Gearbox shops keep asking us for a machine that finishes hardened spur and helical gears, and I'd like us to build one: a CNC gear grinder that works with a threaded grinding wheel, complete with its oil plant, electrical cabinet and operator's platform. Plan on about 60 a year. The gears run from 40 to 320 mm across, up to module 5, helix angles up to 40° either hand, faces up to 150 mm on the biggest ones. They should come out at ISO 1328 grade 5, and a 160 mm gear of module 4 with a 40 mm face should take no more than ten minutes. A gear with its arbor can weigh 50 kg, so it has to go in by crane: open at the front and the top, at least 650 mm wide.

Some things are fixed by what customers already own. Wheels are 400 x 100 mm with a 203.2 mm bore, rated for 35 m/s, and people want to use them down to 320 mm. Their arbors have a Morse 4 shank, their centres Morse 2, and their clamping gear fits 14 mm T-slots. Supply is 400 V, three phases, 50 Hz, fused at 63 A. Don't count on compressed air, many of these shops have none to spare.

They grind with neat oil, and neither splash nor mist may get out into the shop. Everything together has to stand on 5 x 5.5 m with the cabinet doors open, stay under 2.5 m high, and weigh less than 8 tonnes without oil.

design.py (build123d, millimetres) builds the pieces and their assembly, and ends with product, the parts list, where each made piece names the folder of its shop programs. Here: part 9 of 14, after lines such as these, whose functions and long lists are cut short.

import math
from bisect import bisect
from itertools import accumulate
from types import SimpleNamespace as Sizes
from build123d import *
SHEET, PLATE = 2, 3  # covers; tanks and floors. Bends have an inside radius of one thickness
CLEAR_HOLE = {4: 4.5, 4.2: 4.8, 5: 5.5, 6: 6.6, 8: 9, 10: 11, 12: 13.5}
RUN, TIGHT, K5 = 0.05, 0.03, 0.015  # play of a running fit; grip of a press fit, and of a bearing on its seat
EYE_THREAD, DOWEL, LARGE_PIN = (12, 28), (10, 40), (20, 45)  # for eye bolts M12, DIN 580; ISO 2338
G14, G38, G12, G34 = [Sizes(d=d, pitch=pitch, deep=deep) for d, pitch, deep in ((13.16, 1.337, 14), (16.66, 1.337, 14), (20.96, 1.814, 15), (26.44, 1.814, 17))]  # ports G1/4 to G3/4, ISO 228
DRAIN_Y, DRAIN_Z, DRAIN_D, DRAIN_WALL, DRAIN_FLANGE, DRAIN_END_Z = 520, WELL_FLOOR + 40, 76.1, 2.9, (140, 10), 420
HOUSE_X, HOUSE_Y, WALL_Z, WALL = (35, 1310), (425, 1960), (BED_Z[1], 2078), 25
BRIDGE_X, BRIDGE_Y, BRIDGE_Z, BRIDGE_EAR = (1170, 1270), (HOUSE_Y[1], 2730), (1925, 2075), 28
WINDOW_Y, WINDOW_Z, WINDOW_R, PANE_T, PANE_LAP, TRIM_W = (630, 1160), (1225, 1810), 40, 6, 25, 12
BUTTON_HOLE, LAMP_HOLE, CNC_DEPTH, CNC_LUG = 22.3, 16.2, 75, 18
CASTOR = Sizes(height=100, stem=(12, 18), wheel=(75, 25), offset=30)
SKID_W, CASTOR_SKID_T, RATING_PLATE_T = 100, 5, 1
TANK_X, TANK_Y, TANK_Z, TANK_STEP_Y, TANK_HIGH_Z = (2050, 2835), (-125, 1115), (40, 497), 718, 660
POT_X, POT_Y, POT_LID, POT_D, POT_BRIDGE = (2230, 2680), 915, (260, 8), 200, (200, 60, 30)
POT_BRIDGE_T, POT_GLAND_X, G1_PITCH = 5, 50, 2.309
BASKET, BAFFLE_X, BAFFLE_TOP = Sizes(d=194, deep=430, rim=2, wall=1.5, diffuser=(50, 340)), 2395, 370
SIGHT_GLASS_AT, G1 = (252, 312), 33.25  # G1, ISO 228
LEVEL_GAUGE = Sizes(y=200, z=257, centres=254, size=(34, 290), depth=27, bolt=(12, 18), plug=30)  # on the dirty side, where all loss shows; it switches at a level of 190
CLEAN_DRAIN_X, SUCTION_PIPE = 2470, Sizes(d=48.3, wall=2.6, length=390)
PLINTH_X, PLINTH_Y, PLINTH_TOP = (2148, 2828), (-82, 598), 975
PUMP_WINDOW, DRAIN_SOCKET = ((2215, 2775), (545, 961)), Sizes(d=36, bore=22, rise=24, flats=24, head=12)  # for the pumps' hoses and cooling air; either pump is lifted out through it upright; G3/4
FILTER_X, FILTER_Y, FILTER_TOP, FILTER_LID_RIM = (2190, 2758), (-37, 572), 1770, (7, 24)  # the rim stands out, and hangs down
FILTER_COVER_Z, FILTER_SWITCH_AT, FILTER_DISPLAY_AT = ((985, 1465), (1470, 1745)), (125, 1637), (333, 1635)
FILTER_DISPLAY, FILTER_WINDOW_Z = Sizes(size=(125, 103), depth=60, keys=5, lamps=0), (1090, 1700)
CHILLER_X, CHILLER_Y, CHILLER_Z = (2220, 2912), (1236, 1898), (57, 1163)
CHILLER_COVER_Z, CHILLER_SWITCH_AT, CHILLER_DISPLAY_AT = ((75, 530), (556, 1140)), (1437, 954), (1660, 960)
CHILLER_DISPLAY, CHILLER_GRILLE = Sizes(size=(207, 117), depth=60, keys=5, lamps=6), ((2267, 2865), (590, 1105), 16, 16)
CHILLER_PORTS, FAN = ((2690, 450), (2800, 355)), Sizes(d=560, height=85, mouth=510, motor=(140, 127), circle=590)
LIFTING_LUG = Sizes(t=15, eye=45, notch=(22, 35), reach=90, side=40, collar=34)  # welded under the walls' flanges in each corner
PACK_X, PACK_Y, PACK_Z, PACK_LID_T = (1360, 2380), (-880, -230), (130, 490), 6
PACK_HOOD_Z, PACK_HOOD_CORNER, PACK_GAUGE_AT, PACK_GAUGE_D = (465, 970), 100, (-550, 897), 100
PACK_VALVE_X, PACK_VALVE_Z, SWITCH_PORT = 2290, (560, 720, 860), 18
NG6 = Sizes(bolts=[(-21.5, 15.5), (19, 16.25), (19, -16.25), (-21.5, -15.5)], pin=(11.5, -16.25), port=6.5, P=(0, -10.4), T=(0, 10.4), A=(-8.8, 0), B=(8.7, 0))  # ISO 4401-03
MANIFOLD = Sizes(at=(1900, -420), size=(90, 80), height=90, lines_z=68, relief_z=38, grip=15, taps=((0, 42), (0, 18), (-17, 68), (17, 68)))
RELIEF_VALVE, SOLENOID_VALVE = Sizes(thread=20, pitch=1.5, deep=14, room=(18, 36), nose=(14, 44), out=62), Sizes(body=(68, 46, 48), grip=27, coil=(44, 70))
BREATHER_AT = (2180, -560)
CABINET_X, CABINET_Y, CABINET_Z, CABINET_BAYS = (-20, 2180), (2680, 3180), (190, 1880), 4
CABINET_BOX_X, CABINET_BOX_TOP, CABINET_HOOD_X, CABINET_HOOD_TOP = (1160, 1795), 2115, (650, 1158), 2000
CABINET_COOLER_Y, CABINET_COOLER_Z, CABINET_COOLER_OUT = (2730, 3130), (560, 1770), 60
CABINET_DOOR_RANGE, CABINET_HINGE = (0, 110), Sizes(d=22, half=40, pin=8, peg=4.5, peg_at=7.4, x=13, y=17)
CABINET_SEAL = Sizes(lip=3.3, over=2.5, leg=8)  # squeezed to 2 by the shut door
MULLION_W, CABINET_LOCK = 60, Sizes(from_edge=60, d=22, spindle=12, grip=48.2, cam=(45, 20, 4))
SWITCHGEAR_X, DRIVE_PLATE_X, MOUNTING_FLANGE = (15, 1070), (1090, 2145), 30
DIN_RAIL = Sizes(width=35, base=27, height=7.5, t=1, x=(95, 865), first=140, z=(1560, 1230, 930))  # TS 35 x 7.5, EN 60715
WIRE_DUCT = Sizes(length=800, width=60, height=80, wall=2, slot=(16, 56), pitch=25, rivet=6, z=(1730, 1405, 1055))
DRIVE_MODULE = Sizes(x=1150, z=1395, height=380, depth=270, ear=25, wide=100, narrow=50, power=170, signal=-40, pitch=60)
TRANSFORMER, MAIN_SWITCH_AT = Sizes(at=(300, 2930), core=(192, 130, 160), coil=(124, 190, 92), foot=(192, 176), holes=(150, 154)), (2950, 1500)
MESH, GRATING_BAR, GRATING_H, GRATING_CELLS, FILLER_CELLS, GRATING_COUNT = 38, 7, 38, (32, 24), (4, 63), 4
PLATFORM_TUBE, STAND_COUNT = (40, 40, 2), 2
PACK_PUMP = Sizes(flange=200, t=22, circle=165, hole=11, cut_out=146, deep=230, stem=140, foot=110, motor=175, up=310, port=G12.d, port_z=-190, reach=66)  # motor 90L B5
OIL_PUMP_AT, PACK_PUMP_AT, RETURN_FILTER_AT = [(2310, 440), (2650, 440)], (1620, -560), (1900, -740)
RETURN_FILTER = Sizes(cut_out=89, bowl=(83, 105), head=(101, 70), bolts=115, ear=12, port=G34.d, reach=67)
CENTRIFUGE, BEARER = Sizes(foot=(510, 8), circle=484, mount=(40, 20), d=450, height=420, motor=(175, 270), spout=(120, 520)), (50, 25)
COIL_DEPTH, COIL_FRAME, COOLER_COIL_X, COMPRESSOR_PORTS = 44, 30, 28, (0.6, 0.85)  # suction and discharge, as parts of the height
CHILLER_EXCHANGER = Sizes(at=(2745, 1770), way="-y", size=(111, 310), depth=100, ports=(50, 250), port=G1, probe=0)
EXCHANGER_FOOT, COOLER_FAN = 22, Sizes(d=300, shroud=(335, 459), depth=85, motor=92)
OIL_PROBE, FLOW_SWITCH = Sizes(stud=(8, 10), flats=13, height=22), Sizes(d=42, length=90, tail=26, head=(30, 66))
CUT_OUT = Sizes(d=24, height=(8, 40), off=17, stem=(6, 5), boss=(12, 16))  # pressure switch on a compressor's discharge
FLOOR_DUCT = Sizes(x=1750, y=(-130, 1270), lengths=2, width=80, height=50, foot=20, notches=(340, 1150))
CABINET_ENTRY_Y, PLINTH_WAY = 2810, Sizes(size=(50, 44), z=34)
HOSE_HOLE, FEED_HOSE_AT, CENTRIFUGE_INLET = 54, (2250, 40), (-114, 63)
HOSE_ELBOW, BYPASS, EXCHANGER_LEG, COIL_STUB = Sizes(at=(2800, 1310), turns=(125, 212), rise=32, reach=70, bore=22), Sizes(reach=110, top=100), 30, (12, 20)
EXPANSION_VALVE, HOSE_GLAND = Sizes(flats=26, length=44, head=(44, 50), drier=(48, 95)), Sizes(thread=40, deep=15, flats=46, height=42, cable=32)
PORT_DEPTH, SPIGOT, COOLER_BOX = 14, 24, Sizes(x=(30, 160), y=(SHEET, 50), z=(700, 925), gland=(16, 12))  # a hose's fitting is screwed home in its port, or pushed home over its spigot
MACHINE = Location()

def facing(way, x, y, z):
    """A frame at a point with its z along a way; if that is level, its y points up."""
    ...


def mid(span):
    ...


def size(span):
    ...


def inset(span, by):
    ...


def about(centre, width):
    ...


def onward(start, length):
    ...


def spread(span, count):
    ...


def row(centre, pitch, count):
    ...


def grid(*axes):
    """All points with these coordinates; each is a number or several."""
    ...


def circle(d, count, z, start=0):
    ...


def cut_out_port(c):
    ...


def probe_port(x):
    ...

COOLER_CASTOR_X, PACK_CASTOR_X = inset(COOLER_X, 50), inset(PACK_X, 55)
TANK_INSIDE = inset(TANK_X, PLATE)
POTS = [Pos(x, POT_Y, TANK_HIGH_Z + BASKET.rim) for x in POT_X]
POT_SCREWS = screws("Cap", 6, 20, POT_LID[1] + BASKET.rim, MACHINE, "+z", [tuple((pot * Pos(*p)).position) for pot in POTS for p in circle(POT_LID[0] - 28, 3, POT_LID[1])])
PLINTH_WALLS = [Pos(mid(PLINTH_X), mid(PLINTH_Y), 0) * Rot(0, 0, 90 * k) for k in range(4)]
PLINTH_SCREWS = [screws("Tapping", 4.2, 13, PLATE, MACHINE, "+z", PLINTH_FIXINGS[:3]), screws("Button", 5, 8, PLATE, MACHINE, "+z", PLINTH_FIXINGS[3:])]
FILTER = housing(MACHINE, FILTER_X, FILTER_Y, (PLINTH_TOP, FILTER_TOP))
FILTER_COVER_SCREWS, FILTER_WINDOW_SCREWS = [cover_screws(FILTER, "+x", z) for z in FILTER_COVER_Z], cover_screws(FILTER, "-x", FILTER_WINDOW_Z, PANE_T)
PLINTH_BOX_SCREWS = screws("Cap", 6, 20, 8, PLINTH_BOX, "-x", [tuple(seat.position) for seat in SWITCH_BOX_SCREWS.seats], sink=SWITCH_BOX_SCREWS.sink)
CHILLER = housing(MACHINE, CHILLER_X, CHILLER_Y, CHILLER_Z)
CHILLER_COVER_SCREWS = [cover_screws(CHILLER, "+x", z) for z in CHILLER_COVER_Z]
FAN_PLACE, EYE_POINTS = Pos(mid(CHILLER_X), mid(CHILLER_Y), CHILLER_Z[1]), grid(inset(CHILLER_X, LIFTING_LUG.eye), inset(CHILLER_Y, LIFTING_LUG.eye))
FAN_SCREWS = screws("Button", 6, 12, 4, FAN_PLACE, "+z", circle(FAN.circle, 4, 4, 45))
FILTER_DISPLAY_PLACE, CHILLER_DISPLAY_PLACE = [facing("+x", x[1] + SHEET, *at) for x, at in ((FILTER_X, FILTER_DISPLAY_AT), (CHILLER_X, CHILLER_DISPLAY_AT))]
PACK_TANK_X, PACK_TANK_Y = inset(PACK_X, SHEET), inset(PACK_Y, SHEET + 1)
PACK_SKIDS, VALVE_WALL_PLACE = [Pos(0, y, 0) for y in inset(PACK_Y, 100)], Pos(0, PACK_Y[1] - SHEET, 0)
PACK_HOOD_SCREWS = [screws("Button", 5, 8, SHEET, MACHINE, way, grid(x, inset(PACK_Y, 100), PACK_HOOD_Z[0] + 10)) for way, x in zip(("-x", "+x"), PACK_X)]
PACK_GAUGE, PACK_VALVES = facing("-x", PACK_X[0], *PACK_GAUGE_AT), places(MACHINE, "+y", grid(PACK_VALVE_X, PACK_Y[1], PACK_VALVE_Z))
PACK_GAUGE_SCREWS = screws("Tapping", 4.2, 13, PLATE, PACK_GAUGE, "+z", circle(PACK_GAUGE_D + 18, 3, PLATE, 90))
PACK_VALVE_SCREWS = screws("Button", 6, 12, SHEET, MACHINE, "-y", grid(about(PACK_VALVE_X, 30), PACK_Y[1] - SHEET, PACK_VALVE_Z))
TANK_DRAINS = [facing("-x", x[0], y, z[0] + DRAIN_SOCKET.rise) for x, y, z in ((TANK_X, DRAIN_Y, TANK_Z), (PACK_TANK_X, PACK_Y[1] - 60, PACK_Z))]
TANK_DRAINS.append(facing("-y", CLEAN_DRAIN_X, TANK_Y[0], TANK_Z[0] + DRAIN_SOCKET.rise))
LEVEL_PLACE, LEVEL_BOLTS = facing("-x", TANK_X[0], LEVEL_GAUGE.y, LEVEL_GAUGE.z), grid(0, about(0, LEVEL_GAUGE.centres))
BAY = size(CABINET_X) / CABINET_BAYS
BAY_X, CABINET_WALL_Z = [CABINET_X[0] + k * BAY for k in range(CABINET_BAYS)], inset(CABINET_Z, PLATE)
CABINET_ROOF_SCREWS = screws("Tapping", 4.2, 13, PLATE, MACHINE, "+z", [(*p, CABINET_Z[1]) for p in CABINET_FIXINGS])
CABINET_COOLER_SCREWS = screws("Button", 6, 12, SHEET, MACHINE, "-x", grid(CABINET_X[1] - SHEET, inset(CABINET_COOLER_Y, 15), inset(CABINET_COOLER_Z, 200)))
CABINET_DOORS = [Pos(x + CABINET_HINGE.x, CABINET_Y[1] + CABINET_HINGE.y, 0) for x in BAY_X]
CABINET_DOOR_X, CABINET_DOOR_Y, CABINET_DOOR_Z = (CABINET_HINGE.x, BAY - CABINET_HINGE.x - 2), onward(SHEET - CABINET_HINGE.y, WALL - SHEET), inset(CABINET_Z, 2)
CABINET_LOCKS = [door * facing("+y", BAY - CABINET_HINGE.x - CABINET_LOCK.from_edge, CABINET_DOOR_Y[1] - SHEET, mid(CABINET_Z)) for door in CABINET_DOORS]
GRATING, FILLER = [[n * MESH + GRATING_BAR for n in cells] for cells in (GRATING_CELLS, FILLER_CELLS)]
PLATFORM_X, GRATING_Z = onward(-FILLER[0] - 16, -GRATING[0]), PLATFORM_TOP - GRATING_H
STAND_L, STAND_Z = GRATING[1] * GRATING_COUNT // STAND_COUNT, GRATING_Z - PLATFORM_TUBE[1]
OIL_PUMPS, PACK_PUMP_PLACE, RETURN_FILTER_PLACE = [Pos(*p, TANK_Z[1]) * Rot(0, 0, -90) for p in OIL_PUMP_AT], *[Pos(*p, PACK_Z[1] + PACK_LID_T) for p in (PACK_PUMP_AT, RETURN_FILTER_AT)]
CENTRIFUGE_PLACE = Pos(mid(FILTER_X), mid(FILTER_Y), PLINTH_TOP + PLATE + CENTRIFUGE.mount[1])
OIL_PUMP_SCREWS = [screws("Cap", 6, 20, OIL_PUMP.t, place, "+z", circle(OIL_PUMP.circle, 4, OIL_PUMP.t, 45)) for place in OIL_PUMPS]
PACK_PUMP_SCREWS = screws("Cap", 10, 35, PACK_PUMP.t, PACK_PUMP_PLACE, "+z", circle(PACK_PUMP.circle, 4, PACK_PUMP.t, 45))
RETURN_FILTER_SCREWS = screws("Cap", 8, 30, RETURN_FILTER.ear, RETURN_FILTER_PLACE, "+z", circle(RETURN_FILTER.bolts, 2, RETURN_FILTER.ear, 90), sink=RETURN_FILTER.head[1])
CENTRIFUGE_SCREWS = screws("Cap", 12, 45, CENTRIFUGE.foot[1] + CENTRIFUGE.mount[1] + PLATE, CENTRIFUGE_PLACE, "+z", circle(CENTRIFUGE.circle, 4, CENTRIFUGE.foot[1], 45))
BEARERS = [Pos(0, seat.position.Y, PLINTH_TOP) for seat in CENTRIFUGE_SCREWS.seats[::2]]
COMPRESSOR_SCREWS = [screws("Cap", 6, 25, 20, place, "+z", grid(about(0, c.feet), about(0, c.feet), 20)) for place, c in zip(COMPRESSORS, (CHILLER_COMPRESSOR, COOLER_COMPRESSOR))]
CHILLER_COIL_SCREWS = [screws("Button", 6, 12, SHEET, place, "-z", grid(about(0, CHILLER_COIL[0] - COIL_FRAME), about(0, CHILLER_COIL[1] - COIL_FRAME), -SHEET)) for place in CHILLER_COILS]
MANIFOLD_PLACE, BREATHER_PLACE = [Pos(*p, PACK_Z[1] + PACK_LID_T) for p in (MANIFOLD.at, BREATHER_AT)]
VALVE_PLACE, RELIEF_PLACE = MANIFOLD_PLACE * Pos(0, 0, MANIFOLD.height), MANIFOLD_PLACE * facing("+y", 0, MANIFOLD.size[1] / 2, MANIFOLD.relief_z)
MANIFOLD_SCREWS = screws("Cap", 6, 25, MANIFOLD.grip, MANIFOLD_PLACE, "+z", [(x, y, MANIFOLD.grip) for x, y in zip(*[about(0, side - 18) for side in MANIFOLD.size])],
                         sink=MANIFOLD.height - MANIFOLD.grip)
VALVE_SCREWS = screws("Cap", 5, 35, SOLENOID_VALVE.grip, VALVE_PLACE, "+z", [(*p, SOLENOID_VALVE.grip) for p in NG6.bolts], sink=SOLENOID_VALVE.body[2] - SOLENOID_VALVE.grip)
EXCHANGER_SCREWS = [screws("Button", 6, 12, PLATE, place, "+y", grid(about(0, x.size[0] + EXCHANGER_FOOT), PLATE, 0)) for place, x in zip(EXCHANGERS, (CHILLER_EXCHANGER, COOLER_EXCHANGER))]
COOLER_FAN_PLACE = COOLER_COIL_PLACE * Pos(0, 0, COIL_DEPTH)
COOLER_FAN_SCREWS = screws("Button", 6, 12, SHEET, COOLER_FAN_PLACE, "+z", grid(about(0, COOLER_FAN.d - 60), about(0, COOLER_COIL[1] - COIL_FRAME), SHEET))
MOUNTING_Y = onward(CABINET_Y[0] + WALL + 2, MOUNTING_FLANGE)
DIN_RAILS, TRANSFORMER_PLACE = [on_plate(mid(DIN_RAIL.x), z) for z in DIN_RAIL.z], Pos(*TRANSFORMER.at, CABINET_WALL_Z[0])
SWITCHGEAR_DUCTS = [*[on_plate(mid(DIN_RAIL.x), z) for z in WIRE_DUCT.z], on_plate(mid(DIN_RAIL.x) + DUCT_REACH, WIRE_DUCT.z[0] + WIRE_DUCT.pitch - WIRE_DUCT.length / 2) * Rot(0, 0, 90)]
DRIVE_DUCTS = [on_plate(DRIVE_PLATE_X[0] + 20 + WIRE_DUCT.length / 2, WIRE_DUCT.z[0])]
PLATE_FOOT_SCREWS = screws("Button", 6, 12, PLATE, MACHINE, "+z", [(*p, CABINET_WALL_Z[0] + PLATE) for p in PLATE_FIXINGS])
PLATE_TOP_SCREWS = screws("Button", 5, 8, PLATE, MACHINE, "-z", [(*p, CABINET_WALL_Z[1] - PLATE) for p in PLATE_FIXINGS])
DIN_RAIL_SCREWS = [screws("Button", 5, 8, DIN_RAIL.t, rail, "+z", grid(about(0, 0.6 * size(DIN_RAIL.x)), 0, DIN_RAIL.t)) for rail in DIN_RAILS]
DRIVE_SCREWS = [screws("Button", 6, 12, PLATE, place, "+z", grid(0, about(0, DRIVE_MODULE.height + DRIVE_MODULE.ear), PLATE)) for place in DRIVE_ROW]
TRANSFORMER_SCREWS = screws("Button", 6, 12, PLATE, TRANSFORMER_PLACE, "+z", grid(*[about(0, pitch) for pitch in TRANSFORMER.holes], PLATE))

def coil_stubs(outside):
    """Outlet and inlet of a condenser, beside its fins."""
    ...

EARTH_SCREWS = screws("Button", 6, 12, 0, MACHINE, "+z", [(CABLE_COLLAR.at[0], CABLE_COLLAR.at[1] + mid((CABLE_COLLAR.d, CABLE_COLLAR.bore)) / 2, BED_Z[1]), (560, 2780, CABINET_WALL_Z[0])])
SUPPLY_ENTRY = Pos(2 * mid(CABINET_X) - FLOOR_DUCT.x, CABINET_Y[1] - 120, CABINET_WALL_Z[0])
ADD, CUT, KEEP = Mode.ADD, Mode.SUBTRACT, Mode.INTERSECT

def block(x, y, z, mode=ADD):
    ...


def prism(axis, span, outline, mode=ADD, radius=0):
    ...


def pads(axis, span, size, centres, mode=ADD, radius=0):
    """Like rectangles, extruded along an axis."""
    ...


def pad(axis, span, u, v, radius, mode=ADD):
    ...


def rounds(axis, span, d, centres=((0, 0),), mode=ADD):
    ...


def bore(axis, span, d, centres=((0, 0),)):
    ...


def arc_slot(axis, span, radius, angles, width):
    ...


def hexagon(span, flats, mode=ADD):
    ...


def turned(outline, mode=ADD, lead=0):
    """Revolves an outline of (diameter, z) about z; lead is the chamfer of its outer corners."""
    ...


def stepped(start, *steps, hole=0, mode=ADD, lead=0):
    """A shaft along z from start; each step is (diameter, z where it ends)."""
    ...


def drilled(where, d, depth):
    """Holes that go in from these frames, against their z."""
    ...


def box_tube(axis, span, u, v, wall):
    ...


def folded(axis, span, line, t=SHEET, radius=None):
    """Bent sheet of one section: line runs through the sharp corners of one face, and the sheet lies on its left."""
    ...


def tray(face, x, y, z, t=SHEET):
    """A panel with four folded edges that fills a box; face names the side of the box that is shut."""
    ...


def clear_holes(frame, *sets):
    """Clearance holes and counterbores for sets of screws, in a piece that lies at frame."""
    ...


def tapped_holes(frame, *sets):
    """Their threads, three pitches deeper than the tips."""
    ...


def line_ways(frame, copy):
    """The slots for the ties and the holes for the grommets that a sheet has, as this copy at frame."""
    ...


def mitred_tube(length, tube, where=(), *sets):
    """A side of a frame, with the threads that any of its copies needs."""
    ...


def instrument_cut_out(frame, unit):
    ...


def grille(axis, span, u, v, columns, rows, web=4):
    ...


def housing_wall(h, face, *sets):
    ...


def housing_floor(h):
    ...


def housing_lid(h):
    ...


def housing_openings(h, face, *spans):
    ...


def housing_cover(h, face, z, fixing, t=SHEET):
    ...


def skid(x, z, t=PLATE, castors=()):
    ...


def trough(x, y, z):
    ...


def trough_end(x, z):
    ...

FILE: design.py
def make_tank_skid():
    return skid(inset(TANK_X, 10), (0, TANK_Z[0]))


def make_tank():
    with BuildPart() as tank:
        trough(TANK_X, TANK_Y, (TANK_Z[0], TANK_HIGH_Z))
        block(TANK_X, (TANK_Y[0], TANK_STEP_Y), (TANK_Z[1], TANK_HIGH_Z), CUT)
        bore("x", onward(TANK_X[1], -PLATE), G1 + 0.25, [SIGHT_GLASS_AT])
        bore("x", onward(TANK_X[0], PLATE), DRAIN_D + 4, [(DRAIN_Y, DRAIN_END_Z)])
        drilled(TANK_DRAINS[:1], DRAIN_SOCKET.bore, PLATE)
        drilled([LEVEL_PLACE * Pos(*p) for p in LEVEL_BOLTS], LEVEL_GAUGE.bolt[0] + 0.5, PLATE)
    return tank.part


def make_low_tank_end():
    with BuildPart() as end:
        add(trough_end(TANK_X, (TANK_Z[0], TANK_Z[1] - PLATE)))
        bore("y", (0, PLATE), DRAIN_SOCKET.bore, [(CLEAN_DRAIN_X, TANK_Z[0] + DRAIN_SOCKET.rise)])  # drains the clean side
    return end.part


def make_high_tank_end():
    return trough_end(TANK_X, (TANK_Z[0], TANK_HIGH_Z - PLATE))


def make_tank_baffle():  # parts the drain and the centrifuge's pump from the clean oil, which overflows back
    with BuildPart() as baffle:
        block(onward(BAFFLE_X, PLATE), inset(TANK_Y, PLATE), (TANK_Z[0] + PLATE, BAFFLE_TOP))
    return baffle.part


def make_filter_basket():
    b = BASKET
    with BuildPart() as basket:
        stepped(-b.deep, (b.d, -b.rim), (POT_LID[0], 0))
        bore("z", (b.wall - b.deep, 0), b.d - 2 * b.wall)
        bore("z", onward(-b.deep, b.wall), 24, circle(0.6 * b.d, 8, 0))  # its mesh
        (d, height), at = b.diffuser, [(POT_GLAND_X, 0)]
        rounds("z", onward(-b.deep, height), d, at)  # the diffuser lets the oil out below the surface, so that it doesn't foam
        rounds("z", onward(height - b.deep, SPIGOT), 26, at)
        bore("z", inset(onward(-b.deep, height), b.wall), d - 2 * b.wall, at)
        bore("z", onward(height - b.deep, SPIGOT), 21, at)
        bore("z", onward(height - b.deep, -b.wall), 7.5, grid(about(POT_GLAND_X, 9), about(0, 9)))
        bore("y", about(0, d), 16, grid(POT_GLAND_X, row(80 - b.deep, 24, 4)))
        clear_holes(POTS[0], POT_SCREWS)
    return basket.part


def make_tank_top():
    with BuildPart() as top:
        folded("x", TANK_INSIDE, [(TANK_Y[1], TANK_HIGH_Z), (TANK_STEP_Y, TANK_HIGH_Z), (TANK_STEP_Y, TANK_Z[1]), (TANK_Y[0], TANK_Z[1])], PLATE)
        bore("z", onward(TANK_HIGH_Z, -PLATE), POT_D, grid(POT_X, POT_Y))
        bore("z", onward(TANK_Z[1], -PLATE), SUCTION_PIPE.d + 0.2, OIL_PUMP_AT)
        bore("z", onward(TANK_Z[1], -PLATE), CENTRIFUGE.spout[0] + 6, [(mid(FILTER_X), mid(FILTER_Y))])
        tapped_holes(MACHINE, POT_SCREWS, *OIL_PUMP_SCREWS)
    return top.part


def make_sight_glass():
    with BuildPart() as glass:
        stepped(-14, (G1, 0), (55, 4))
        hexagon((4, 14), 41)
        bore("z", (10, 14), 28)
    return glass.part


def make_level_gauge():
    g = LEVEL_GAUGE
    with BuildPart() as gauge:
        pads("z", (0, g.depth), g.size, [(0, 0)], radius=6)
        pads("z", onward(g.depth, -3), (g.size[0] / 2, g.centres - 50), [(0, 0)], CUT, 6)
        pad("y", onward(g.size[1] / 2, g.plug), about(0, 22), (3, g.depth - 2), 3)
        rounds("z", (-g.bolt[1], 0), g.bolt[0], LEVEL_BOLTS)
        bore("z", (-g.bolt[1], 0), g.bolt[0] / 2, LEVEL_BOLTS)
    return gauge.part


def make_suction_pipe():  # stays in the tank when its pump is lifted off
    s = SUCTION_PIPE
    with BuildPart() as tube:
        stepped(-s.length, (s.d, 0), hole=s.d - 2 * s.wall)
    return tube.part


def make_drain_plug():  # in its weld-on socket
    s = DRAIN_SOCKET
    with BuildPart() as plug:
        stepped(0, (s.d, G34.deep), (s.d - 2, G34.deep + 4))
        hexagon(onward(G34.deep, s.head), s.flats)
        bore("z", (0, 4), G34.d)
    return plug.part


def make_pot_lid():
    with BuildPart() as lid:
        stepped(0, POT_LID)
        bore("z", (0, POT_LID[1]), HOSE_GLAND.thread, [(POT_GLAND_X, 0)])
        clear_holes(POTS[0], POT_SCREWS)
    return lid.part


def make_pot_bridge():
    (near, far), low = about(0, POT_BRIDGE[0]), POT_LID[1]
    with BuildPart() as bridge:
        folded("x", about(0, POT_BRIDGE[2]), [(far, low), (far, low + POT_BRIDGE[1]), (near, low + POT_BRIDGE[1]), (near, low)], POT_BRIDGE_T)
    return bridge.part


def make_hose_elbow():
    e = HOSE_ELBOW
    with BuildPart() as elbow:
        stepped(-14, (G1, 0), (36, e.rise + 18))
        fillet(elbow.edges().sort_by(Axis.Z)[-1], 4)
        hexagon((0, 10), 41)
        rounds("x", (0, e.reach), 26, [(0, e.rise)])
        bore("z", (-14, e.rise + 12), e.bore)
        bore("x", (0, e.reach), e.bore - 1, [(0, e.rise)])
    return elbow.part


def make_plinth_wall(t=SHEET, place=PLINTH_WALLS[0]):
    half = size(PLINTH_X) / 2
    with BuildPart() as wall:
        tray("-y", (-half, half - WALL), onward(-half, WALL), (TANK_Z[1], PLINTH_TOP), t)
        tapped_holes(place, *PLINTH_SCREWS)
    return wall.part


def make_plinth_hose_wall():
    with BuildPart() as wall:
        add(make_plinth_wall())
        pad("y", onward(-size(PLINTH_X) / 2, SHEET), [mid(PLINTH_X) - x for x in PUMP_WINDOW[0]], PUMP_WINDOW[1], 30, CUT)
    return wall.part


def make_plinth_back():  # thicker, for the terminal box's threads
    with BuildPart() as wall:
        add(make_plinth_wall(PLATE, PLINTH_WALLS[3]))
        tapped_holes(PLINTH_WALLS[3], PLINTH_BOX_SCREWS)
        line_ways(PLINTH_WALLS[3], "Plinth back-1")
    return wall.part

def make_filter_floor():
    with BuildPart() as floor:
        pad("z", onward(PLINTH_TOP, PLATE), PLINTH_X, PLINTH_Y, 4)
        bore("z", onward(PLINTH_TOP, PLATE), CENTRIFUGE.spout[0] + 6, [(mid(FILTER_X), mid(FILTER_Y))])
        bore("z", onward(PLINTH_TOP, PLATE), HOSE_HOLE, [FEED_HOSE_AT])
        clear_holes(MACHINE, *PLINTH_SCREWS, CENTRIFUGE_SCREWS)
    return floor.part


def make_centrifuge_bearer():  # under the floor, from wall to wall of the plinth
    with BuildPart() as bar:
        block(inset(PLINTH_X, WALL + 1), about(0, BEARER[0]), (-BEARER[1], 0))
        tapped_holes(BEARERS[0], CENTRIFUGE_SCREWS)
    return bar.part


def make_filter_side():
    with BuildPart() as side:
        housing_wall(FILTER, "-y")
        line_ways(MACHINE, "Filter side-1")
    return side.part


def make_filter_front():
    with BuildPart() as front:
        housing_wall(FILTER, "+x", *FILTER_COVER_SCREWS)
        housing_openings(FILTER, "+x", *FILTER_COVER_Z)
    return front.part


def make_filter_back():
    with BuildPart() as back:
        housing_wall(FILTER, "-x", FILTER_WINDOW_SCREWS)
        housing_openings(FILTER, "-x", FILTER_WINDOW_Z)
    return back.part


def make_filter_window():
    with BuildPart() as pane:
        housing_cover(FILTER, "-x", FILTER_WINDOW_Z, FILTER_WINDOW_SCREWS, PANE_T)
    return pane.part


def make_filter_lid():
    with BuildPart() as lid:
        tray("+z", inset(FILTER_X, -FILTER_LID_RIM[0]), inset(FILTER_Y, -FILTER_LID_RIM[0]), onward(FILTER_TOP, -FILTER_LID_RIM[1]), PLATE)
        clear_holes(MACHINE, FILTER.lid_screws)
    return lid.part


def make_filter_cover():
    with BuildPart() as cover:
        housing_cover(FILTER, "+x", FILTER_COVER_Z[0], FILTER_COVER_SCREWS[0])
    return cover.part


def control_cover(h, z, fixing, switch_at, display_place, display):
    with BuildPart() as cover:
        housing_cover(h, "+x", z, fixing)
        bore("x", onward(h.x[1], SHEET), BUTTON_HOLE, [switch_at])
        instrument_cut_out(display_place, display)
    return cover.part


def make_filter_control_cover():
    return control_cover(FILTER, FILTER_COVER_Z[1], FILTER_COVER_SCREWS[1], FILTER_SWITCH_AT, FILTER_DISPLAY_PLACE, FILTER_DISPLAY)


def make_isolator_knob():
    with BuildPart() as knob:
        pads("z", (0, 6), (66, 66), [(0, 0)], radius=8)
        stepped(-14, (22, 6), (60, 20))
        pads("z", (20, 40), (14, 62), [(0, 0)], radius=6)
    return knob.part


def make_isolator(body=(50, 56), depth=60):
    with BuildPart() as switch:
        pads("z", onward(-SHEET, -depth), body, [(0, 0)], radius=4)
        bore("z", (-16, 0), 22)
    return switch.part


# ======== Grinding oil chiller ========
def make_chiller_skid():
    return skid(inset(CHILLER_X, 10), (0, CHILLER_Z[0]))


def make_chiller_floor():
    with BuildPart() as floor:
        housing_floor(CHILLER)
        tapped_holes(MACHINE, COMPRESSOR_SCREWS[0], EXCHANGER_SCREWS[0])
    return floor.part


def make_chiller_side():
    skin = onward(CHILLER_Y[0], SHEET)
    with BuildPart() as side:
        housing_wall(CHILLER, "-y")
        grille("y", skin, *CHILLER_GRILLE)
        bore("y", skin, G1 + 0.25, CHILLER_PORTS)
        drilled(CHILLER_COIL_SCREWS[0].seats, CLEAR_HOLE[6] + 1, SHEET)  # wide, as the coil's threads lie far apart
    return side.part


def make_chiller_front():
    with BuildPart() as front:
        housing_wall(CHILLER, "+x", *CHILLER_COVER_SCREWS)
        housing_openings(CHILLER, "+x", *CHILLER_COVER_Z)
    return front.part


def make_chiller_back():
    with BuildPart() as back:
        housing_wall(CHILLER, "-x")
    return back.part


def make_chiller_lid():
    span = onward(CHILLER_Z[1], -PLATE)
    with BuildPart() as lid:
        housing_lid(CHILLER)
        bore("z", span, FAN.mouth, [(mid(CHILLER_X), mid(CHILLER_Y))])
        bore("z", span, LIFTING_LUG.collar, EYE_POINTS)
        bore("z", span, G1 + 0.25, [HOSE_ELBOW.at])
        tapped_holes(MACHINE, FAN_SCREWS)
        line_ways(MACHINE, "Chiller lid-1")
    return lid.part


def make_chiller_cover():
    with BuildPart() as cover:
        housing_cover(CHILLER, "+x", CHILLER_COVER_Z[0], CHILLER_COVER_SCREWS[0])
    return cover.part


def make_chiller_control_cover():
    return control_cover(CHILLER, CHILLER_COVER_Z[1], CHILLER_COVER_SCREWS[1], CHILLER_SWITCH_AT, CHILLER_DISPLAY_PLACE, CHILLER_DISPLAY)


def make_chiller_fan():
    r, top = FAN.d / 2, FAN.height
    with BuildPart() as guard:
        with BuildSketch(Plane.XZ):  # wire rings
            with Locations(*grid(r - 2, spread((14, top - 2), 6)), *grid(spread((FAN.motor[0] / 2 + 12, r - 16), 14), top - 2)):
                Rectangle(2.5, 2.5)
        revolve(axis=Axis.Z)
        with BuildPart(mode=Mode.PRIVATE) as spoke:
            prism("y", about(0, 6), [(20, top), (r, top), (r, 0), (r - 6, 0), (r - 6, top - 6), (20, top - 6)])
        add([Rot(0, 0, 45 * k) * spoke.part for k in range(8)])
        with PolarLocations(FAN.circle / 2 - 4, 4, 45):
            Box(34, 22, 4, align=(Align.CENTER, Align.CENTER, Align.MIN))
        stepped(-30, (130, 30), FAN.motor)
        with PolarLocations(FAN.mouth / 4 + 18, 5):
            Box(FAN.mouth / 2 - 66, 100, 2, rotation=(25, 0, 0))
        clear_holes(FAN_PLACE, FAN_SCREWS)
    return guard.part


def make_lifting_lug():  # leads an eye bolt's pull into two walls
    g = LIFTING_LUG
    edge, near, far, reach, side = [u - g.eye for u in (2 * SHEET, *g.notch, g.reach, g.side)]
    with BuildPart() as lug:
        prism("z", (-g.t, 0), [(far, edge), (reach, edge), (reach, side), (side, reach), (edge, reach), (edge, far), (near, far), (far, near)], radius=2)
        bore("z", (-g.t, 0), EYE_THREAD[0])
    return lug.part


def make_eye_bolt():
    with BuildPart() as eye:
        stepped(-20.5, (12, 0), (30, 10))
        with Locations((0, 0, 27.5)):
            Torus(21, 6, rotation=(90, 0, 0))
    return eye.part


# ======== Hydraulic pack ========
def make_pack_skid():
    return skid(inset(PACK_X, 8), (CASTOR.height, PACK_Z[0]), CASTOR_SKID_T, PACK_CASTOR_X)


def make_pack_tank():
    with BuildPart() as tank:
        trough(PACK_TANK_X, PACK_TANK_Y, PACK_Z)
        tapped_holes(MACHINE, *PACK_HOOD_SCREWS)
        drilled(TANK_DRAINS[1:2], DRAIN_SOCKET.bore, PLATE)
    return tank.part


def make_pack_tank_end():
    return trough_end(PACK_TANK_X, PACK_Z)


def make_pack_lid():
    with BuildPart() as lid:
        pad("z", onward(PACK_Z[1], PACK_LID_T), inset(PACK_TANK_X, 1), PACK_TANK_Y, 3)
        for unit, at in ((PACK_PUMP, PACK_PUMP_AT), (RETURN_FILTER, RETURN_FILTER_AT)):
            bore("z", onward(PACK_Z[1], PACK_LID_T), unit.cut_out, [at])
        bore("z", onward(PACK_Z[1], PACK_LID_T), G1, [BREATHER_AT])
        drilled([MANIFOLD_PLACE * Pos(*NG6.P)], 32, PACK_LID_T)  # the pressure line
        tapped_holes(MACHINE, PACK_PUMP_SCREWS, RETURN_FILTER_SCREWS, MANIFOLD_SCREWS)
    return lid.part


def pack_hood_line(shift=0):
    (x0, x1), (low, top), corner = inset(PACK_X, shift), (PACK_HOOD_Z[0], PACK_HOOD_Z[1] - shift), PACK_HOOD_CORNER - shift / 2
    return [(x1, low), (x1, top - corner), (x1 - corner, top), (x0, top), (x0, low)]


def make_pack_hood():
    with BuildPart() as hood:
        folded("y", PACK_Y, pack_hood_line())
        bore("x", onward(PACK_X[0], SHEET), PACK_GAUGE_D + 1, [PACK_GAUGE_AT])
        clear_holes(MACHINE, *PACK_HOOD_SCREWS)
        tapped_holes(MACHINE, PACK_GAUGE_SCREWS)
        line_ways(MACHINE, "Pack hood-1")
    return hood.part


def make_pack_hood_end():
    with BuildPart() as end:
        prism("y", (0, SHEET), pack_hood_line(SHEET), radius=3)
    return end.part


def make_pack_valve_wall():
    with BuildPart() as wall:
        add(make_pack_hood_end())
        bore("y", (0, SHEET), 16, grid(PACK_VALVE_X, [z + SWITCH_PORT for z in PACK_VALVE_Z]))
        clear_holes(VALVE_WALL_PLACE, PACK_VALVE_SCREWS)
        line_ways(VALVE_WALL_PLACE, "Pack valve wall-1")
    return wall.part


def make_pack_gauge():
    d = PACK_GAUGE_D
    with BuildPart() as gauge:
        stepped(-55, (13, -35), (d, 0), (d + 32, PLATE), (d + 4, 16))
        bore("z", (8, 16), d - 8)
        clear_holes(PACK_GAUGE, PACK_GAUGE_SCREWS)
    return gauge.part


def make_pressure_switch():
    with BuildPart() as switch:
        pads("z", (0, 46), (48, 70), [(0, 0)], radius=3)
        rounds("y", (35, 68), 30, [(0, 23)])
        pad("y", (-62, -35), about(0, 28), about(23, 28), 3)  # plug
        bore("z", (0, 13), 6, grid(about(0, 30), 0))
    return switch.part


def make_manifold():  # the pump feeds P from below; the relief valve lies between P and T
    m, r = MANIFOLD, RELIEF_VALVE
    x, y = [about(0, side) for side in m.size]

    def port(way, at, kind, length):
        drilled([facing(way, *at)], kind.d, kind.deep)
        drilled([facing(way, *at)], NG6.port, length)

    with BuildPart() as manifold:
        block(x, y, (0, m.height))
        port("-z", (*NG6.P, 0), G38, m.height)
        for u, z in m.taps:  # gauge and pressure switch on P, pressure switches on A and B
            port("-y", (u, y[0], z), G14, (0 if u else NG6.P[1]) - y[0])
        for way, side, (u, v), z, kind in (("-x", x[0], NG6.A, m.lines_z, G14), ("+x", x[1], NG6.B, m.lines_z, G14), ("+x", x[1], NG6.T, m.relief_z, G38)):
            bore("z", (z - 4, m.height), NG6.port, [(u, v)])
            port(way, (side, v, z), kind, abs(side - u))
        for d, depth in ((r.thread, r.deep), r.room, r.nose, (NG6.port, y[1] - NG6.P[1])):
            drilled([facing("+y", 0, y[1], m.relief_z)], d, depth)
        bore("z", onward(m.height, -5), 4.2, [NG6.pin])
        clear_holes(MANIFOLD_PLACE, MANIFOLD_SCREWS)
        tapped_holes(MANIFOLD_PLACE, VALVE_SCREWS)
    return manifold.part


def make_relief_valve():
    r = RELIEF_VALVE
    with BuildPart() as valve:
        stepped(1 - r.nose[1], (r.nose[0] - RUN, 3 - r.deep), (r.thread, 0), (18, r.out - 20), (8, r.out))
        hexagon((0, 12), 27)
        hexagon(onward(r.out - 20, 6), 13)  # locks the setting screw
    return valve.part


def make_solenoid_valve():
    (length, width, height), (d, coil) = SOLENOID_VALVE.body, SOLENOID_VALVE.coil
    with BuildPart() as valve:
        pads("z", (0, height), (length, width), [(0, 0)], radius=2)
        rounds("x", about(0, length + 2 * coil), d - 4, [(0, height / 2)])
        pads("z", (height / 2, height + 6), (28, 28), grid(about(0, length + 40), 0), radius=3)  # sockets, EN 175301-803
        bore("z", (0, 12), NG6.port, [NG6.P, NG6.T, NG6.A, NG6.B])
        clear_holes(VALVE_PLACE, VALVE_SCREWS)
    return valve.part


def make_breather():
    with BuildPart() as cap:
        stepped(-14, (G1, 0), (36, 22), (70, 62), lead=1.5)
        hexagon((0, 10), 41)
        bore("z", (-14, 40), 24)
        block((11, 13), about(0, 6), (-150, -4))  # the dipstick
    return cap.part


# ======== Electrical cabinet ========
def make_long_cabinet_plinth():
    with BuildPart() as plinth:
        tray("-y", about(0, size(CABINET_X)), onward(-size(CABINET_Y) / 2, 40), (0, CABINET_Z[0]), PLATE)
        pads("y", onward(-size(CABINET_Y) / 2, PLATE), PLINTH_WAY.size, [(FLOOR_DUCT.x - mid(CABINET_X), PLINTH_WAY.z)], CUT, 12)
    return plinth.part


def make_short_cabinet_plinth():
    with BuildPart() as plinth:
        tray("-x", onward(-size(CABINET_X) / 2, 40), about(0, size(CABINET_Y) - 80), (0, CABINET_Z[0]), PLATE)
    return plinth.part


def make_cabinet_floor():
    with BuildPart() as floor:
        pad("z", onward(CABINET_Z[0], PLATE), CABINET_X, CABINET_Y, 4)
        tapped_holes(MACHINE, PLATE_FOOT_SCREWS, TRANSFORMER_SCREWS, EARTH_SCREWS)
        drilled([SUPPLY_ENTRY], HOSE_GLAND.thread, PLATE)
        line_ways(MACHINE, "Cabinet floor-1")
    return floor.part


def cabinet_wall(frame, face, x, y):
    tray(face, x, y, CABINET_WALL_Z)
    tapped_holes(frame, CABINET_ROOF_SCREWS)


def make_cabinet_back():
    with BuildPart() as panel:
        cabinet_wall(Pos(BAY_X[0], 0, 0), "-y", inset((0, BAY), 0.5), onward(CABINET_Y[0], WALL))
    return panel.part


def make_cabinet_side():
    with BuildPart() as panel:
        cabinet_wall(MACHINE, "-x", onward(CABINET_X[0], WALL), (CABINET_Y[0] + WALL, CABINET_Y[1]))
        bore("x", onward(CABINET_X[0], SHEET), BUTTON_HOLE, [MAIN_SWITCH_AT])
    return panel.part


def make_cabinet_cooler_side():
    with BuildPart() as panel:
        cabinet_wall(MACHINE, "+x", onward(CABINET_X[1], -WALL), (CABINET_Y[0] + WALL, CABINET_Y[1]))
        pad("x", onward(CABINET_X[1], -SHEET), inset(CABINET_COOLER_Y, 30), inset(CABINET_COOLER_Z, 30), 5, CUT)
        bore("x", onward(CABINET_X[1], -SHEET), 8, [tuple(seat.position)[1:] for seat in CABINET_COOLER_SCREWS.seats])
    return panel.part


def make_cabinet_mullion():
    with BuildPart() as mullion:
        cabinet_wall(Pos(BAY_X[1], 0, 0), "+y", about(0, MULLION_W), onward(CABINET_Y[1], -WALL))
    return mullion.part


def make_cabinet_roof():
    span = onward(CABINET_Z[1], -PLATE)
    with BuildPart() as roof:
        pad("z", span, CABINET_X, CABINET_Y, 4)
        for x in (CABINET_BOX_X, CABINET_HOOD_X):
            pad("z", span, inset(x, 50), inset(CABINET_Y, 100), 20, CUT)
        clear_holes(MACHINE, CABINET_ROOF_SCREWS)
        tapped_holes(MACHINE, PLATE_TOP_SCREWS)
    return roof.part


def make_cabinet_top_box():
    with BuildPart() as box:
        tray("+z", CABINET_BOX_X, inset(CABINET_Y, 22), (CABINET_Z[1], CABINET_BOX_TOP))
        pad("y", BRIDGE_Y, inset(BRIDGE_X, -0.5), inset(BRIDGE_Z, -0.5), 4, CUT)
    return box.part


def make_cabinet_hood():
    with BuildPart() as hood:
        tray("+z", CABINET_HOOD_X, inset(CABINET_Y, 22), (CABINET_Z[1], CABINET_HOOD_TOP))
    return hood.part


def make_cabinet_cooler():
    wall, face = CABINET_X[1], CABINET_X[1] + CABINET_COOLER_OUT
    with BuildPart() as cooler:
        pad("x", (wall, face), CABINET_COOLER_Y, CABINET_COOLER_Z, 6)
        pad("x", (wall - 140, wall), inset(CABINET_COOLER_Y, 32), inset(CABINET_COOLER_Z, 32), 6)
        for z in inset(CABINET_COOLER_Z, 220):  # louvres
            pads("x", onward(face, -6), (240, 9), grid(mid(CABINET_COOLER_Y) + 30, row(z, 22, 12)), CUT)
        tapped_holes(MACHINE, CABINET_COOLER_SCREWS)
    return cooler.part


def make_cabinet_door():
    with BuildPart() as door:
        tray("+y", CABINET_DOOR_X, CABINET_DOOR_Y, CABINET_DOOR_Z)
        drilled([CABINET_DOORS[0].inverse() * CABINET_LOCKS[0] * Pos(0, 0, SHEET)], BUTTON_HOLE, SHEET)
    return door.part


def make_cabinet_seal():  # sits on the door's rim
    s, rim = CABINET_SEAL, CABINET_DOOR_Y[0]
    with BuildPart() as seal:
        for span, margin, mode in ((onward(rim, -s.lip), -s.over, ADD), (onward(rim, s.leg), SHEET, ADD), ((rim - s.lip, rim + s.leg), SHEET + s.over, CUT)):
            block(inset(CABINET_DOOR_X, margin), span, inset(CABINET_DOOR_Z, margin), mode)
    return seal.part


def make_hinge_pin_half():
    h = CABINET_HINGE
    with BuildPart() as half:
        stepped(-h.half, (h.d, 0), (h.pin, 25))
        block(about(0, 6), (-h.y, -h.pin), (-h.half, -1))
        arc_slot("z", (-13, 0), h.peg_at, [a + 90 for a in CABINET_DOOR_RANGE], h.peg + 0.1)
    return half.part


def make_hinge_socket_half():
    h = CABINET_HINGE
    with BuildPart() as half:
        stepped(0, (h.d, h.half))
        block((0, h.x), about(0, 6), (1, h.half))
        bore("z", (0, 27), h.pin + 0.1)
        rounds("z", (-12, 0), h.peg, [(0, h.peg_at)])
    return half.part


def make_cabinet_lock():
    k = CABINET_LOCK
    with BuildPart() as barrel:
        stepped(-k.grip, (k.d, -4), (k.d + 6, 0), (k.d, SHEET + 6), hole=k.spindle + 0.1)
    return barrel.part


def make_cabinet_lock_cam():  # hangs open; a quarter turn takes it behind the mullion
    k, (reach, width, t) = CABINET_LOCK, CABINET_LOCK.cam
    with BuildPart() as cam:
        pad("z", onward(-k.grip, -t), about(0, width), (-reach, width / 2), 5)
        rounds("z", (-k.grip, 0), k.spindle)
        pads("z", (0, 7), (8, 8), [(0, 0)])  # for the key
    return cam.part


def mounting_plate(copy, x, ducts, *sets):
    with BuildPart() as plate:
        tray("-y", x, MOUNTING_Y, CABINET_WALL_Z, PLATE)
        drilled([duct * Pos(*p) for duct in ducts for p in duct_rivets()], WIRE_DUCT.rivet + 0.2, PLATE)
        clear_holes(MACHINE, PLATE_FOOT_SCREWS, PLATE_TOP_SCREWS)
        tapped_holes(MACHINE, *sets)
        line_ways(MACHINE, copy)
    return plate.part


def make_switchgear_plate():
    return mounting_plate("Switchgear plate-1", SWITCHGEAR_X, SWITCHGEAR_DUCTS, *DIN_RAIL_SCREWS)


def make_drive_plate():
    return mounting_plate("Drive plate-1", DRIVE_PLATE_X, DRIVE_DUCTS, *DRIVE_SCREWS)


def duct_rivets():
    return grid(spread(about(0, WIRE_DUCT.length - 100), 3), 0)


def make_wire_duct():
    d = WIRE_DUCT
    along, across = about(0, d.length), about(0, d.width)
    with BuildPart() as rivet:
        turned([(0, 0), (d.rivet, 0), (d.rivet, -PLATE), (d.rivet + 1.2, -PLATE), (d.rivet - 2, -PLATE - 5), (0, -PLATE - 5)])
        block(about(0, 1.6), across, (-PLATE - 5, 0), CUT)
    with BuildPart() as duct:
        block(along, across, (0, d.height))
        block(along, inset(across, d.wall), inset((0, d.height), d.wall), CUT)
        pads("y", across, d.slot, grid(row(0, d.pitch, d.length // d.pitch), d.height / 2), CUT)
        with Locations(*duct_rivets()):
            add(rivet.part)
    return duct.part


def make_din_rail():
    r, along = DIN_RAIL, about(0, size(DIN_RAIL.x))
    with BuildPart() as rail:
        block(along, about(0, r.base), (0, r.height))
        block(along, about(0, r.width), onward(r.height, -r.t))
        block(along, about(0, r.base - 2 * r.t), (r.t, r.height), CUT)
        clear_holes(DIN_RAILS[0], DIN_RAIL_SCREWS[0])
    return rail.part


def make_rail_unit(unit, levers=False, jumpers=()):
    """A unit that snaps on the rail. Wires enter its top and its bottom, and are clamped from the front."""
    (width, height, depth), r = unit.size, DIN_RAIL
    across, lip, shoulder, ways = about(0, width), r.height - r.t, depth - 16, row(0, width / unit.ways, unit.ways)
    entry = min(0.6 * width / unit.ways, 8)
    with BuildPart() as case:
        block(across, about(0, height), (r.height, shoulder))
        block(across, about(0, height - 36), (shoulder, depth))
        for side in (-1, 1):
            prism("x", across, [(side * (r.width / 2 + y), z) for y, z in ((0, r.height), (0, lip), (-0.5, lip), (0.5, lip - 3), (2, lip - 3), (2, r.height))][::side])
            bore("y", onward(side * height / 2, -side * 12), entry, grid(ways, shoulder - 12))
            bore("z", onward(shoulder, -4), entry, grid(ways, side * (height / 2 - 8)))
        if levers:
            block(inset(across, 4), (0, 8), onward(depth, 9))
        for shaft, bridged in jumpers:
            pins, y = [ways[-k] for k in bridged], about(0, 6)[shaft]
            pads("z", onward(depth, 1), (3, 3), grid(pins, y))
            block(inset((min(pins), max(pins)), -2), about(y, 4), onward(depth + 1, 3))
    return case.part


def make_drive_module(width, axes):
    m = DRIVE_MODULE
    across, (low, high) = about(0, width), about(0, m.height)
    with BuildPart() as module:
        block(across, inset((low, high), -m.ear), (0, PLATE))
        block(across, (low, high), (0, m.depth - 20))
        block(across, onward(high - 50, -70), (0, m.depth))  # the DC link's bars pass under this flap
        pads("y", onward(high, -6), (width - 16, 4), grid(0, row(70, 9, 12)), CUT)  # air outlets
        pads("y", onward(low, -6), (16, 42), grid(0, row(m.power, m.pitch, axes)))  # power sockets
        pads("z", onward(m.depth - 20, 6), (13, 40), grid(0, row(m.signal, m.pitch, axes)), radius=2)  # encoder and control sockets
        bore("z", (0, PLATE), CLEAR_HOLE[6], grid(0, about(0, m.height + m.ear)))
    return module.part


def make_transformer():
    t = TRANSFORMER
    with BuildPart() as unit:
        pads("z", (0, PLATE), t.foot, [(0, 0)], radius=4)
        pads("z", onward(PLATE, t.core[2]), t.core[:2], [(0, 0)])
        pads("z", about(PLATE + t.core[2] / 2, t.coil[2]), t.coil[:2], [(0, 0)], radius=25)
        pads("z", onward(PLATE + t.core[2], 30), (110, 34), [(0, 0)], radius=2)  # terminals
        clear_holes(TRANSFORMER_PLACE, TRANSFORMER_SCREWS)
    return unit.part


# ======== Platform ========
def make_grating(cells):
    edge, opening = Wire.make_rect(*[n * MESH + GRATING_BAR for n in cells]), Wire.make_rect(MESH - GRATING_BAR, MESH - GRATING_BAR)
    with BuildPart() as grating:
        extrude(Face(edge, [place * opening for place in GridLocations(MESH, MESH, *cells)]), GRATING_H, dir=(0, 0, 1))
    return grating.part


def make_stand_cross_tube():
    return mitred_tube(GRATING[0], PLATFORM_TUBE)


def make_stand_side_tube():
    return mitred_tube(STAND_L - 2, PLATFORM_TUBE)


def make_stand_leg():
    with BuildPart() as leg:
        box_tube("z", (0, GRATING_Z - PLATE), about(0, PLATFORM_TUBE[0]), about(0, PLATFORM_TUBE[1]), PLATFORM_TUBE[2])
    return leg.part


def make_filler_tray():
    with BuildPart() as pan:
        tray("-z", *[about(0, side + 4 * PLATE + 1) for side in FILLER], (-PLATE, GRATING_H - 4), PLATE)
    return pan.part


# ======== Pumps and refrigeration ========
def make_tank_pump(p, relief=None):  # it stands on the tank's lid; the pump hangs in the oil, or primes itself through a pipe
    neck = p.t + 75
    with BuildPart() as pump:
        stepped(0, (p.flange, p.t), (p.circle - 30, neck), (p.motor, p.up))
        if p.deep:
            stepped(-p.deep, (p.foot, 90 - p.deep), (p.stem, 0))
        else:
            bore("z", (0, p.t), p.inlet)
        fillet(pump.edges().group_by(Axis.Z)[-1], 18)
        with Locations((0, 0, (neck + p.up - 60) / 2)):
            with PolarLocations(p.motor / 2, 24):
                Box(20, 12, p.up - 60 - neck, mode=CUT)  # cooling ribs
        pad("y", (0, p.motor / 2 + 36), about(0, 84), onward(neck + 15, 84), 8)  # terminal box
        rounds("x", (0, p.reach), p.port + 8, [(0, p.port_z)])
        if relief:
            rounds("z", (p.port_z, relief.top), 26, [(relief.reach, 0)])
            bore("z", onward(relief.top, -SPIGOT), 21, [(relief.reach, 0)])
        bore("x", onward(p.reach, -PORT_DEPTH), p.port, [(0, p.port_z)])
        bore("z", (0, p.t), p.hole, circle(p.circle, 4, 0, 45))
    return pump.part


def make_return_filter():
    f = RETURN_FILTER
    with BuildPart() as unit:
        stepped(-f.bowl[1], (f.bowl[0], 0), f.head)
        pads("z", (0, f.ear), (26, f.bolts + 22), [(0, 0)], radius=12)
        rounds("x", (0, f.reach), f.port + 12, [(0, 30)])
        bore("x", onward(f.reach, -PORT_DEPTH), f.port, [(0, 30)])
        clear_holes(RETURN_FILTER_PLACE, RETURN_FILTER_SCREWS)
    return unit.part

def make_centrifuge():
    c = CENTRIFUGE
    with BuildPart() as unit:
        stepped(-c.spout[1], (c.spout[0], 0), c.foot, (c.d, c.height - 20), (c.d + 16, c.height), (c.motor[0], c.height + c.motor[1]))
        fillet(unit.edges().group_by(Axis.Z)[-1], 18)
        stepped(-c.spout[1], (c.spout[0] - 6, c.foot[1]), (c.d - 16, c.height - 25), mode=CUT)
        rounds("z", (-c.mount[1], 0), c.mount[0], circle(c.circle, 4, 0, 45))  # rubber mounts, on sleeves
        rounds("z", onward(c.height, SPIGOT), 26, [CENTRIFUGE_INLET])
        bore("z", onward(c.height, SPIGOT), 21, [CENTRIFUGE_INLET])
        pad("x", (0, c.motor[0] / 2 + 36), about(0, 84), onward(c.height + 60, 84), 8)  # terminal box
        clear_holes(CENTRIFUGE_PLACE, CENTRIFUGE_SCREWS)
    return unit.part


def make_compressor(c):
    feet = grid(about(0, c.feet), about(0, c.feet))
    with BuildPart() as pot:
        rounds("z", (16, c.height), c.d)
        fillet(pot.edges().group_by(Axis.Z)[-1], c.d / 4)
        pads("z", (16, 20), (c.feet + 36,) * 2, [(0, 0)], radius=17)
        rounds("z", (0, 16), 32, feet)
        bore("z", (0, 20), CLEAR_HOLE[6], feet)
        rounds("x", (0, c.d / 2 + 30), c.d / 10, grid(0, [part * c.height for part in COMPRESSOR_PORTS]))  # suction and discharge
        rounds("z", onward(COMPRESSOR_PORTS[1] * c.height, CUT_OUT.boss[1]), CUT_OUT.boss[0], [(c.d / 2 + CUT_OUT.off, 0)])
        drilled([cut_out_port(c)], CUT_OUT.stem[0] + 0.1, CUT_OUT.stem[1])
        pad("y", (-c.d / 2 - 30, 0), about(0, c.d / 2), about(c.height / 2, c.d / 2), 6)  # terminal box
    return pot.part


def make_condenser(outside, place, *fixings):
    width, height = outside
    with BuildPart() as coil:
        block(about(0, width), about(0, height), (0, COIL_DEPTH))
        grille("z", (0, 6), about(0, width - 20), about(0, height - 2 * COIL_FRAME), int(width // 16), 1, 2)
        rounds("y", about(0, height - 80), 2 * COIL_STUB[0], [(coil_stubs(outside)[0][0], COIL_DEPTH / 2)])  # header
        rounds("z", (COIL_DEPTH / 2, COIL_DEPTH + COIL_STUB[1]), COIL_STUB[0], coil_stubs(outside))
        tapped_holes(place, *fixings)
    return coil.part


def make_exchanger(x):  # the evaporator: oil on one side of its plates, refrigerant on the other
    (width, height), deep, middle = x.size, about(0, x.depth), EXCHANGER_LEG + x.size[1] / 2
    oil, refrigerant = [grid(side, about(middle, x.ports[1])) for side in about(0, x.ports[0])]
    with BuildPart() as stack:
        block(about(0, width + 2 * EXCHANGER_FOOT), (0, PLATE), deep)
        block(about(0, width / 2), (0, EXCHANGER_LEG), deep)
        pads("z", deep, x.size, [(0, middle)], radius=width / 5)
        for ports, d in ((oil, x.port), (refrigerant, x.port / 2)):
            rounds("z", onward(deep[1], SPIGOT), d, ports)
            bore("z", onward(deep[1], SPIGOT), 0.75 * d, ports)
        bore("y", (0, PLATE), CLEAR_HOLE[6], grid(about(0, width + EXCHANGER_FOOT), 0))
        drilled([facing("-z", *probe_port(x))], OIL_PROBE.stud[0], OIL_PROBE.stud[1] + 4)
    return stack.part


def make_oil_probe():  # by it the controller starts and stops the compressor
    with BuildPart() as probe:
        rounds("z", (-OIL_PROBE.stud[1], 0), OIL_PROBE.stud[0])
        hexagon((0, OIL_PROBE.height), OIL_PROBE.flats)
    return probe.part


def make_flow_switch():  # all that goes to the nozzle passes it; without flow, the compressor and the grinding cycle stop
    f = FLOW_SWITCH
    with BuildPart() as switch:
        stepped(0, (f.d, f.length), (f.tail, f.length + SPIGOT), lead=1)
        pads("x", (-f.head[1], 0), (f.head[0],) * 2, [(0, f.length - f.head[0])], radius=3)
        bore("z", (0, SPIGOT + 1), G1)
        bore("z", onward(f.length, SPIGOT), f.tail - 5)
    return switch.part


def make_refrigerant_switch():
    c = CUT_OUT
    with BuildPart() as switch:
        stepped(-c.stem[1], (c.stem[0], c.height[0]), (c.d, c.height[1]), lead=0.5)
    return switch.part


def make_expansion_valve():  # with its filter drier
    v, (d, length) = EXPANSION_VALVE, EXPANSION_VALVE.drier
    with BuildPart() as valve:
        stepped(-10, (0.75 * CHILLER_EXCHANGER.port / 2 - 0.1, 0), (16, v.length), (d, v.length + length), (16, v.length + length + 24), lead=1)
        hexagon((6, v.length - 6), v.flats)
        rounds("y", (0, v.head[1]), 16, [(0, v.length / 2)])
        rounds("y", onward(v.head[1], -12), v.head[0], [(0, v.length / 2)])
    return valve.part


def make_cooler_fan():
    f = COOLER_FAN
    with BuildPart() as shroud:
        pads("z", (0, SHEET), f.shroud, [(0, 0)], radius=6)
        rounds("z", (0, f.depth), f.d + 10)
        bore("z", (0, f.depth), f.d + 6)
        for arms in ((f.d + 8, 10), (10, f.d + 8)):
            pads("z", onward(f.depth, -4), arms, [(0, 0)])
        rounds("z", (6, f.depth), f.motor)
        with Locations((0, 0, f.depth / 4 + 2)):
            with PolarLocations((f.d + f.motor) / 4 - 10, 5):
                Box((f.d - f.motor) / 2 + 10, 64, 1.5, rotation=(25, 0, 0))
        clear_holes(COOLER_FAN_PLACE, COOLER_FAN_SCREWS)
    return shroud.part
